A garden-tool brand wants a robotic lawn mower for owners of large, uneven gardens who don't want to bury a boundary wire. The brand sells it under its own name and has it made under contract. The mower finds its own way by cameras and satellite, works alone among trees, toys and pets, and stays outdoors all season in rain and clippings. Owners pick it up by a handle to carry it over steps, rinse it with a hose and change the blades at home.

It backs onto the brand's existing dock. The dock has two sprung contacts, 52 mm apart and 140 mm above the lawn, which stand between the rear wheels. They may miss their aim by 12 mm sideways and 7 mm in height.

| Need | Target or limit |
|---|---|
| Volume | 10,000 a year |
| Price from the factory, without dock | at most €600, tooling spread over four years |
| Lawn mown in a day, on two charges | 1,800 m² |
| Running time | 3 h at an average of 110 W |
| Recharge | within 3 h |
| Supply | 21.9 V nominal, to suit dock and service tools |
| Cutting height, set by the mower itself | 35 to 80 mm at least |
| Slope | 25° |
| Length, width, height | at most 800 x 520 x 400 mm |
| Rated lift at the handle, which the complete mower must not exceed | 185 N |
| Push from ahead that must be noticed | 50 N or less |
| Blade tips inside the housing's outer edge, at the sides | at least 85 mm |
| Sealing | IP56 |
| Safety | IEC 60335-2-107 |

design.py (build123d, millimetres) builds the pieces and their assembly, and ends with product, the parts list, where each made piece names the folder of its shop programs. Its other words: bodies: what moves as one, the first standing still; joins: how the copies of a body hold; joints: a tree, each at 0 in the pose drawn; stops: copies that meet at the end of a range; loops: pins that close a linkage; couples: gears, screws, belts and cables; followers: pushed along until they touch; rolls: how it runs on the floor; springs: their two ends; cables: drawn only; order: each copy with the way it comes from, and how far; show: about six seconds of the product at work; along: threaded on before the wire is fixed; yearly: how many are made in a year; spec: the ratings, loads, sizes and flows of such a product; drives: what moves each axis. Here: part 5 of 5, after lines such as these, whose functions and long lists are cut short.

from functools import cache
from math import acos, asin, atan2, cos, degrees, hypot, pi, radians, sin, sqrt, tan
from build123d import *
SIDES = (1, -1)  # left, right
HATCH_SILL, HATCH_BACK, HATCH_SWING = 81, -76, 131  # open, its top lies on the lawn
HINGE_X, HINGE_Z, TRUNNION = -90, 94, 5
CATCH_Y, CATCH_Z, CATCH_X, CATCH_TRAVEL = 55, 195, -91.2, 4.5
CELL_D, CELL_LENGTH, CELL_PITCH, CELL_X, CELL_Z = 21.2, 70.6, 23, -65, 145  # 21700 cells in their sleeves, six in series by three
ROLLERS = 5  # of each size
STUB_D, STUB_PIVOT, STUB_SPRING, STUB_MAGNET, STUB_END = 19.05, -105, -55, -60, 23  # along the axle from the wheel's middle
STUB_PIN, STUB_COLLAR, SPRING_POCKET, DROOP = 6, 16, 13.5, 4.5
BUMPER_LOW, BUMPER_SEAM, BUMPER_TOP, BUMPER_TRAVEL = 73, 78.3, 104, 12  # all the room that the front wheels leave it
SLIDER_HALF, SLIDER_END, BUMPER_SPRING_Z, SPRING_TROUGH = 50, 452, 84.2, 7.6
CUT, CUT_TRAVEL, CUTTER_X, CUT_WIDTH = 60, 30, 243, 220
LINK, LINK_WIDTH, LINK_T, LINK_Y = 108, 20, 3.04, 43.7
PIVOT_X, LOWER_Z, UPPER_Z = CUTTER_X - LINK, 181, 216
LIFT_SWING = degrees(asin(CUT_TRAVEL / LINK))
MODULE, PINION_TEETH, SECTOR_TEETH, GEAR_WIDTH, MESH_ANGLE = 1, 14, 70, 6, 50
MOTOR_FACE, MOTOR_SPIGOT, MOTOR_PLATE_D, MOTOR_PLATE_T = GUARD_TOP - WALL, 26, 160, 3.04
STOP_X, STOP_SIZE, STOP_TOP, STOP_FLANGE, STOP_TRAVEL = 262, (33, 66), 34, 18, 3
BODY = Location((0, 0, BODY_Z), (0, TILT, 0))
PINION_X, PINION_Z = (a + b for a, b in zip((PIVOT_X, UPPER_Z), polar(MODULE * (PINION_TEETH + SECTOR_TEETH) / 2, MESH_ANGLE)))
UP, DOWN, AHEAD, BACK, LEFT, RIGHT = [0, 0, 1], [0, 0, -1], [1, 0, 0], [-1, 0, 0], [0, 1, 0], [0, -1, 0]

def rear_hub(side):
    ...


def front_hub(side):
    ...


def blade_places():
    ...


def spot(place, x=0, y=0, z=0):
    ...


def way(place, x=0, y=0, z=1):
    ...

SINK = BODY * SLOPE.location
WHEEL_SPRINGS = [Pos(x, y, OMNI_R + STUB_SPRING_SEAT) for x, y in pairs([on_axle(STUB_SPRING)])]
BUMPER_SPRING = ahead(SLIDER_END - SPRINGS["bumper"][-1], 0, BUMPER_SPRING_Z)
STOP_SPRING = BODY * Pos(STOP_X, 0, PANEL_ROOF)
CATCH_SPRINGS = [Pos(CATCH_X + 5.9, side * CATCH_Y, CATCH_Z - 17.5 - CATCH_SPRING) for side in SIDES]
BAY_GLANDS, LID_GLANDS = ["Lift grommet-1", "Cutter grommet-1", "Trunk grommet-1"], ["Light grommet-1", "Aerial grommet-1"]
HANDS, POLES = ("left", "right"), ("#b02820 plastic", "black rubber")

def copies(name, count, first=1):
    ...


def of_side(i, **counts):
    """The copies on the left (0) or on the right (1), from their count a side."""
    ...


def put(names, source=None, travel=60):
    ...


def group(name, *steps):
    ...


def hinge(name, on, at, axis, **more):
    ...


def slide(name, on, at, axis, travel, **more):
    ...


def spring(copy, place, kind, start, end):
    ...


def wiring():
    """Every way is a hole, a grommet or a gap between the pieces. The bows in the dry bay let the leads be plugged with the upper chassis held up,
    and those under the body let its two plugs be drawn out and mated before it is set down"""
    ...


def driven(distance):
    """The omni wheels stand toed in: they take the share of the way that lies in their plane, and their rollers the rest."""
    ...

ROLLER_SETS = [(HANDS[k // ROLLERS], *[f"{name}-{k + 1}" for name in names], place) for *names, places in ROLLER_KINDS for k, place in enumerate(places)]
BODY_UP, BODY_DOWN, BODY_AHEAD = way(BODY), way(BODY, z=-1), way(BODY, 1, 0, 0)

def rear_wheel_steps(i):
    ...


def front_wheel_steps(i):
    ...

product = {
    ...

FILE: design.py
    "bodies": {
        "frame": ["Lower chassis-1"],
        **{f"{hand} wheel": of_side(i, Hub_motor_rotor=1, Outer_rim=1, Inner_rim=1, Tyre=1, Hub_cap=1, Rim_bolt=4, Rim_screw=4) for i, hand in enumerate(HANDS)},
        **{f"{hand} stub": of_side(i, Stub_axle=1, Stub_pin=1, Stub_magnet=1, Bearing_inner_ring=2, Bearing_spacer=1, Circlip=1) for i, hand in enumerate(HANDS)},
        **{f"{hand} omni": of_side(i, Omni_hub=2, Omni_cap=1, Bearing_outer_ring=2, Omni_screw=ROLLERS, Long_roller_pin=ROLLERS, Short_roller_pin=ROLLERS) for i, hand in enumerate(HANDS)},
        **{barrel.lower(): [barrel, sleeve_] for _, barrel, sleeve_, *_ in ROLLER_SETS},
        "bumper": ["Bumper-1", "Bumper cover-1", *copies("Bumper magnet", 2), *copies("Bumper screw", 4)],
        "stop button": ["Stop button-1", *copies("Stop magnet", 2)],
        "hatch": ["Hatch-1", "Hatch liner-1", "Rear camera-1", *copies("Liner screw", 4), *copies("Charging pad", 2), *copies("Catch spring", 2)],
        **{f"{hand} catch": of_side(i, Catch=1) for i, hand in enumerate(HANDS)},
        "battery": [
            "Pack case-1", "Pack lid-1", "Pull tab-1", "Vent membrane-1", "Battery management board-1", "Battery plug-1",
            *copies("Cell holder", 2), *copies("Cell", 18), *copies("Cell insulator", 18), *copies("Cell link", 5), *copies("Cell terminal", 2),
        ],
        "lift": ["Lift sector-1"],
        "float": ["Lift shaft-1", *copies("Lift arm", 2), *copies("Shaft washer", 2), *copies("Shaft screw", 2)],
        "lift pinion": ["Lift motor shaft-1", "Lift pinion-1"],
        **{f"{hand} link": of_side(i, Lift_link=1) for i, hand in enumerate(HANDS)},
        "deck": [
            "Motor carrier-1", "Blade guard-1", "Left safety strip-1", "Right safety strip-1", "Grass comb-1", "Cutter motor-1", "Motor plate-1",
            *copies("Link pin", 2, 2), *copies("E-clip", 2, 2), *copies("Carrier screw", 4), *copies("Strip screw", 8), *copies("Cutter motor bolt", 4),
        ],
        "cutter": ["Cutter rotor-1", "Cutter hub-1", "Hub set screw-1", "Hub bolt-1", "Fan blade-1", "Cutter disc-1", *copies("Disc bolt", 3), *copies("Blade post", 3), *copies("Blade screw", 6)],
        **{copy.lower(): [copy] for copy in copies("Blade", 6)},
    },
    "joins": [
        *[[barrel, sleeve_, "press"] for _, barrel, sleeve_, *_ in ROLLER_SETS],
        *[[f"Bearing outer ring-{k}", f"Omni hub-{k}", "press"] for k in range(1, 5)],
        *[[f"{a}-{k}", f"{b}-{k}", how] for k in (1, 2) for a, b, how in (("Stub pin", "Stub axle", "press"), ("Stub magnet", "Stub axle", "glue"), ("Tyre", "Outer rim", "press"))],
        *[[copy, "Lift bracket-1", "press"] for copy in copies("Pivot bush", 4)],
        *[[copy, "Cutter disc-1", "press"] for copy in copies("Blade post", 3)],
        *[[copy, "Body lid-1", "glue"] for copy in copies("Rain pin", 2) + copies("Film antenna", 2)],
        *[[copy, "Hatch-1", "glue"] for copy in ("Rear camera-1", *copies("Charging pad", 2))],
        *[[copy, "Head base-1", "glue"] for copy in copies("Side camera", 2)],
        # Grommets are pushed through their walls, and a barb keeps them there
        *[[copy, wall, "press"] for copy, wall in zip([*BAY_GLANDS, "Grommet-1", *LID_GLANDS, "Nose grommet-1"], [*3 * ["Upper chassis-1"], "Battery box-1", *2 * ["Body lid-1"], "Body tub-1"])],
        *[[copy, holder_, "glue"] for copy in copies("Cell", 18) for holder_ in copies("Cell holder", 2)],  # silicone
        *[[ring_, cell_, "glue"] for ring_, cell_ in zip(copies("Cell insulator", 18), copies("Cell", 18))],
        *[[strip, f"Cell-{3 * column + row}", "weld"] for strip, columns in zip(copies("Cell link", 5) + copies("Cell terminal", 2), ((0, 1), (2, 3), (4, 5), (1, 2), (3, 4), (5,), (0,))) for column in columns for row in (1, 2, 3)],
        ["Battery management board-1", "Cell holder-1", "glue"],
        ["Battery plug-1", "Pack lid-1", "glue"],
        ["Pack lid-1", "Pack case-1", "weld"],
        ["Battery socket-1", "Driver board-1", "solder"],
        ["Compute module-1", "Vision board-1", "solder"],
        ["Thermal pad-1", "Heat sink-1", "glue"],
        ["Heat sink-1", "Body tub-1", "glue"],  # a bead of sealant
        ["Box seal-1", "Battery box-1", "glue"],
        *[[copy, "Battery box-1", "glue"] for copy in ("Socket seal-1", "Vent membrane-2")],
        *[[copy, "Pack case-1", "glue"] for copy in ("Pull tab-1", "Vent membrane-1")],
        ["Head top-1", "Head base-1", "glue"],  # a bead of sealant
        ["Lamp cover-1", "Top shell-1", "glue"],
        ["Transparent cover-1", "Camera housing-1", "glue"],
        *[[copy, "Body tub-1", "glue"] for copy in ("Speaker-1", "Vent membrane-3")],
        *[[copy, "Stop button-1", "glue"] for copy in copies("Stop magnet", 2)],
        *[[copy, "Bumper-1", "glue"] for copy in copies("Bumper magnet", 2)],
        ["Lift pinion-1", "Lift motor shaft-1", "glue"],
    ],
    "joints": [
        *[hinge(f"{hand} wheel", "frame", spot(rear_hub(side)), LEFT) for hand, side in zip(HANDS, SIDES)],
        *[hinge(f"{hand} stub", "frame", spot(front_hub(side), z=STUB_PIVOT), way(front_hub(side), -1, 0, 0), range=[-DROOP, 0], lifted=True) for hand, side in zip(HANDS, SIDES)],
        *[hinge(f"{hand} omni", f"{hand} stub", spot(front_hub(side)), way(front_hub(side), z=side)) for hand, side in zip(HANDS, SIDES)],
        *[hinge(barrel.lower(), f"{hand} omni", spot(place), way(place)) for hand, barrel, _, _, place in ROLLER_SETS],
        hinge("lift", "frame", [PIVOT_X, 0, UPPER_Z], RIGHT, range=[-LIFT_SWING, LIFT_SWING]),
        hinge("float", "lift", [PIVOT_X, 0, UPPER_Z], RIGHT, range=[0, LIFT_SWING]),
        hinge("lift pinion", "frame", [PINION_X, 0, PINION_Z], RIGHT),
        *[hinge(f"{hand} link", "frame", [PIVOT_X, side * LINK_Y, LOWER_Z], RIGHT) for hand, side in zip(HANDS, SIDES)],
        hinge("deck", "float", [CUTTER_X, 0, UPPER_Z], RIGHT),
        hinge("cutter", "deck", [CUTTER_X, 0, MOTOR_FACE], DOWN),
        *[hinge(copy.lower(), "cutter", spot(place), UP) for copy, place in zip(copies("Blade", 6), blade_places())],
        slide("bumper", "frame", [SLIDER_END, 0, BUMPER_SPRING_Z], BACK, BUMPER_TRAVEL),
        slide("stop button", "frame", spot(BODY, STOP_X, 0, STOP_TOP), BODY_DOWN, STOP_TRAVEL),
        hinge("hatch", "frame", [HINGE_X, 0, HINGE_Z], RIGHT, range=[0, HATCH_SWING], after={f"{hand} catch": CATCH_TRAVEL for hand in HANDS}),
        *[slide(f"{hand} catch", "hatch", [CATCH_X, side * CATCH_Y, CATCH_Z], DOWN, CATCH_TRAVEL) for hand, side in zip(HANDS, SIDES)],
        slide("battery", "frame", [CELL_X, 0, CELL_Z], BACK, 120, comes_out=True, after={"hatch": HATCH_SWING}),
    ],
    "stops": [
        *[{"joint": f"{hand} stub", "at": at, "between": [f"Stub axle-{i + 1}", wall]} for i, hand in enumerate(HANDS) for at, wall in ((-DROOP, "Axle housing base-1"), (0, "Axle housing top-1"))],
        *[{"joint": "bumper", "at": at, "between": ["Bumper-1", "Axle housing base-1"]} for at in (0, BUMPER_TRAVEL)],
        {"joint": "stop button", "at": 0, "between": ["Stop button-1", "Top shell-1"]},
        {"joint": "stop button", "at": STOP_TRAVEL, "between": ["Stop button-1", "Body lid-1"]},
        {"joint": "hatch", "at": HATCH_SWING, "between": ["Hatch-1", "Lower chassis-1"]},
        *[{"joint": f"{hand} catch", "at": at, "between": [f"Catch-{i + 1}", "Hatch-1"]} for i, hand in enumerate(HANDS) for at in (0, CATCH_TRAVEL)],
    ],
    "loops": [{"between": [f"{hand} link", "deck"], "at": [CUTTER_X, side * LINK_Y, LOWER_Z], "axis": RIGHT} for hand, side in zip(HANDS, SIDES)],
    "couples": [{"follows": "lift pinion", "drive": "lift", "ratio": -SECTOR_TEETH / PINION_TEETH, "between": ["Lift pinion-1", "Lift sector-1"]}],
    "followers": [{"joint": "float", "between": ["Lift shaft-1", "Lift sector-1"], "toward": -1}],
    "springs": [
        *[spring(f"Wheel spring-{i + 1}", place, "wheel", f"{HANDS[i]} stub", "frame") for i, place in enumerate(WHEEL_SPRINGS)],
        *[spring(f"Catch spring-{i + 1}", place, "catch", "hatch", f"{HANDS[i]} catch") for i, place in enumerate(CATCH_SPRINGS)],
        spring("Bumper spring-1", BUMPER_SPRING, "bumper", "frame", "bumper"),
        spring("Stop spring-1", STOP_SPRING, "stop", "frame", "stop button"),
    ],
    "drives": [
        *[{"joint": f"{hand} wheel", "by": of_side(i, Hub_motor_stator=1, Hub_motor_rotor=1), "rated": 7, "peak": 16, "speed": 282} for i, hand in enumerate(HANDS)],
        {"joint": "lift", "by": ["Lift motor-1", "Lift motor shaft-1"], "rated": 5.4, "peak": 10, "speed": 2.4, "brake": True},  # no brake: its worm locks itself
        {"joint": "cutter", "by": ["Cutter motor-1", "Cutter rotor-1"], "rated": 1.27, "peak": 2.5, "speed": 18000},
    ],
    "rolls": {
        "along": AHEAD,
        "wheels": [[f"{hand} wheel", f"Tyre-{i + 1}"] for i, hand in enumerate(HANDS)],
    },
    # Rails: 21.9 V (18 to 25.2) from the 16.5 Ah pack, through its 60 A protection board and a 40 A fuse: 28 A at rated load, 55 A for a moment.
    #   Charged at 7 A from the pads, through a 10 A fuse, an ideal diode and a shunt. The controller reads the volts of pack and dock, that shunt and the pack's gauge.
    #   The POWER key switches all else on and off. Driver board: 12 V 1 A for the gate drivers, 5 V 0.4 A for Hall sensors, encoder and rear camera, 3.3 V 0.1 A for the controller.
    #   Vision board, on 21.9 V through a 2 A fuse and the trunk: 5 V 1.5 A for cameras, lights and speaker, 3.3 V 2 A for compute module, panel and Hall sensors.
    # Wheel motors (2.7 A, 6 A peak, cables of 4.4) and cutter motor (21.5 A, 42 A peak, three cores of 3.4 and a 60 A plug): a three-phase bridge and a shunt each;
    #   leads of 2 and 3.4 take their Hall signals and the cutter's thermistor.
    # Lift motor (0.15 A; its worm holds it) and its encoder: H-bridge and controller, by the cable of 3.4.
    #   The bridge limits it to 0.27 A, its peak torque, when the deck runs against its top stop to zero the height.
    # Stop button: two Hall channels on the panel board, by the panel cable and the trunk to a latch that opens the main switch of all four motors at once,
    #   until the START key is pressed; the bridges then brake by shorting the windings. That switch also opens while both front wheels hang,
    #   and when an accelerometer on the driver board reads a tilt of 30 degrees.
    # Wheel and bumper sensors, rain pins, stereo and side cameras, aerials, lights and speaker: sockets on the vision board, which talks CAN to the driver board.
    "cables": wiring(),
    "order": [
        group(
            "pack cells",
            put("Cell holder-1"),
            put(copies("Cell", 18), AHEAD, 80),
            put("Cell holder-2", AHEAD),
            *[put(copies("Cell insulator", 3, 3 * column + 1), BACK if column % 2 else AHEAD) for column in range(6)],
            put(copies("Cell link", 3), BACK),
            put(copies("Cell link", 2, 4) + copies("Cell terminal", 2), AHEAD),
            put("Battery management board-1", UP),
        ),
        group("pack", put("Pack case-1"), put("@pack cells", AHEAD, 100), put("Pack lid-1", AHEAD), put("Battery plug-1", AHEAD), put(["Pull tab-1", "Vent membrane-1"], BACK)),
        group("hatch", put("Hatch-1"), put(["Rear camera-1", *copies("Catch", 2)], AHEAD), put(copies("Charging pad", 2), BACK), put(copies("Catch spring", 2), AHEAD), put("Hatch liner-1", AHEAD), put(copies("Liner screw", 4), AHEAD)),
        group("driver", put("Driver board-1"), put("Battery socket-1", BACK)),
        group(
            "battery box",
            put("Battery box-1"),
            put("Vent membrane-2", BACK),
            put(["Socket seal-1", "Grommet-1", "Box seal-1"], AHEAD, 120),
            put("@driver", AHEAD),
            put(copies("Socket screw", 2), BACK, 130),
            put(copies("Driver board screw", 4), AHEAD),
            put("@pack", BACK, 130),
            put("@hatch", BACK),
        ),
        *[rear_wheel_steps(i) for i in (0, 1)],
        *[step for i in (0, 1) for step in front_wheel_steps(i)],
        group("bumper", put("Bumper-1"), put([*copies("Bumper magnet", 2), "Bumper cover-1"], DOWN), put(copies("Bumper screw", 4), DOWN)),
        group(
            "front axle",
            put("Axle housing base-1"),
            put(copies("Hall sensor", 4), UP),
            put(copies("Sensor screw", 4), UP),
            put("@bumper", UP, 100),
            put(["@left stub", "@right stub"], UP, 220),
            put(["Bumper spring-1", *copies("Wheel spring", 2)], UP),
            put("Axle housing top-1", UP, 130),
            put(copies("Housing screw", 6), DOWN),
        ),

        group(
            "linkage",
            put("Lift bracket-1"),
            put(copies("Pivot bush", 2), LEFT),
            put(copies("Pivot bush", 2, 3), RIGHT),
            put("Lift shaft-1", RIGHT, 120),
            put("Motor carrier-1", AHEAD),
            put(["Lift arm-1", "Lift link-1"], LEFT),
            put(["Lift arm-2", "Lift link-2"], RIGHT),
            put(["Lift motor-1", "Lift motor shaft-1"], LEFT, 30),
            put(copies("Lift motor screw", 4), RIGHT),
            put("Lift sector-1", RIGHT),
            put("Lift pinion-1", RIGHT),
            put(["Shaft washer-1", *copies("Link pin", 3)], LEFT, 120),
            put("Shaft washer-2", RIGHT),
            put("Shaft screw-1", LEFT),
            put("Shaft screw-2", RIGHT),
            put(copies("E-clip", 3), UP, 12),
        ),
        group(
            "cutter motor",
            put(["Cutter motor-1", "Cutter rotor-1"]),
            put("Motor plate-1", DOWN),
            put(copies("Cutter motor bolt", 4), DOWN),
            put("Cutter hub-1", DOWN),
            put("Hub set screw-1", AHEAD, 20),
            put("Hub bolt-1", DOWN),
            put("Blade guard-1", UP, 130),
        ),
        # The leads are laid with their plugs on while the lift's pocket is open; their grommets close round them
        group(
            "upper chassis",
            put("Upper chassis-1"),
            put(BAY_GLANDS, AHEAD, 12),
            put("@linkage", UP, 130),
            put(copies("Bracket screw", 4), UP, 120),
            put("@cutter motor", DOWN, 120),
            put(copies("Carrier screw", 4), DOWN, 100),
            put("Lift cover-1", UP, 80),
            put(copies("Cover screw", 4), UP),
        ),
        group("disc", put("Cutter disc-1"), put(copies("Blade post", 3), DOWN), put(copies("Blade", 3), DOWN), put(copies("Blade screw", 3), DOWN), put(copies("Blade", 3, 4), UP), put(copies("Blade screw", 3, 4), UP)),
        group("stop button", put("Stop button-1"), put(copies("Stop magnet", 2), BODY_DOWN)),
        group("shell", put("Top shell-1"), put("Lamp cover-1", BODY_DOWN)),
        group("head", put("Head base-1"), put(copies("Side camera", 2), BODY_UP), put("Head top-1", BODY_UP)),
        group(
            "lid",
            put("Body lid-1"),
            put([*LID_GLANDS, "Neck O-ring-1"], BODY_UP),
            put("Panel board-1", BODY_DOWN),
            put(copies("Panel screw", 2), BODY_DOWN),
            put(["Light board-1", "Satellite antenna-1", *copies("Film antenna", 2), *copies("Rain pin", 2), "Stop spring-1"], BODY_UP),
            put(copies("Lid board screw", 4), BODY_UP),
            put(["Key strip-1", "@stop button"], BODY_UP),
            put("@shell", BODY_UP, 200),
            put("@head", BODY_UP),
            put(copies("Head screw", 2), BODY_DOWN),
            put("Body seal-1", BODY_DOWN),
        ),
        group("vision", put("Vision board-1"), put("Compute module-1", way(SINK, z=-1))),
        group("heat sink", put("Heat sink-1"), put("Thermal pad-1", way(SINK))),
        group("nose", put("Camera housing-1"), put("Transparent cover-1", BODY_AHEAD)),
        *[group(f"{hand} frame", put(f"{hand.title()} frame-1"), put(f"{hand.title()} brace-1", inward), put(of_side(i, Brace_screw=3), inward)) for i, (hand, inward) in enumerate(zip(HANDS, (RIGHT, LEFT)))],
        group(
            "top",
            put("Body tub-1"),
            put([*copies("Body connector", 2), "Speaker cover-1"], BODY_DOWN),
            put(copies("Speaker screw", 2), BODY_DOWN),
            put(["Speaker-1", "Vent membrane-3", *copies("Connector nut", 2), *copies("Screw O-ring", 4)], BODY_UP, 130),
            put("@heat sink", way(SINK, z=-1)),
            put(copies("Board spacer", 4), way(SINK), 20),
            put("@vision", way(SINK), 20),
            put(copies("Sink screw", 4), way(SINK), 30),
            put(["Nose grommet-1", "Stereo camera-1", "Light board-2"], BODY_AHEAD),
            put(copies("Front board screw", 4), BODY_AHEAD),
            put("@lid", BODY_UP, 160),
            put(copies("Lid screw", 6) + copies("Shell screw", 4), BODY_DOWN, 130),
            put("@nose", BODY_AHEAD),
            put(copies("Nose screw", 4), BODY_AHEAD),
            put("@left frame", LEFT),
            put("@right frame", RIGHT),
            put(copies("Tub screw", 4), BODY_DOWN),
            put("Handle top-1", BODY_UP),
            put("Handle base-1", BODY_DOWN),
            put(copies("Handle screw", 6), BODY_DOWN),
        ),
        put("Lower chassis-1"),
        put(["Chassis seal-1", *copies("Axle plate", 2)], UP, 150),
        put(copies("Axle screw", 8), UP, 150),
        put("@battery box", UP, 170),
        put(copies("Box screw", 2), UP, 150),
        put(["@left wheel", "@right wheel"], UP, 260),
        put(copies("Axle clamp", 2), UP, 150),
        put(copies("Axle bolt", 8), UP, 150),
        put("@upper chassis", UP, 220),
        put(copies("Chassis screw", 4), DOWN, 160),
        put("@front axle", UP, 250),
        put("Grass blocker-1", DOWN),
        put(copies("Tongue screw", 4), DOWN),
        put("@top", UP, 200),
        put(copies("Frame screw", 6), DOWN, 160),
        put("Fan blade-1", DOWN, 110),
        put("@disc", DOWN, 100),
        put(copies("Disc bolt", 3), DOWN, 120),
        put(["Left safety strip-1", "Right safety strip-1", "Grass comb-1", "Left guard rail-1", "Right guard rail-1"], DOWN, 100),
        put(copies("Strip screw", 8) + copies("Rail screw", 6), DOWN, 100),
    ],
    "show": [
        {"move": {"lift": -LIFT_SWING}, "seconds": 1},
        {"light": True, "seconds": 0.3},
        {"move": {**driven(600), "cutter": 3600}, "seconds": 2.5, "steady": True},
        {"move": {"lift": LIFT_SWING, **driven(900), "cutter": 5400}, "seconds": 1.5, "steady": True},
        {"move": {"lift": 0, **driven(0)}, "seconds": 1.5},
    ],
    "spec": {
        "size": [718, 470, 352],
        "grams": 18500,
        "volts": 21.9,
        "watts": 110,
        "ip": 56,
        "run_hours": 3,
        "loads": [{"on": "Handle top-1", "newtons": 185, "way": UP}, {"joint": "bumper", "newtons": 50}],
    },
}
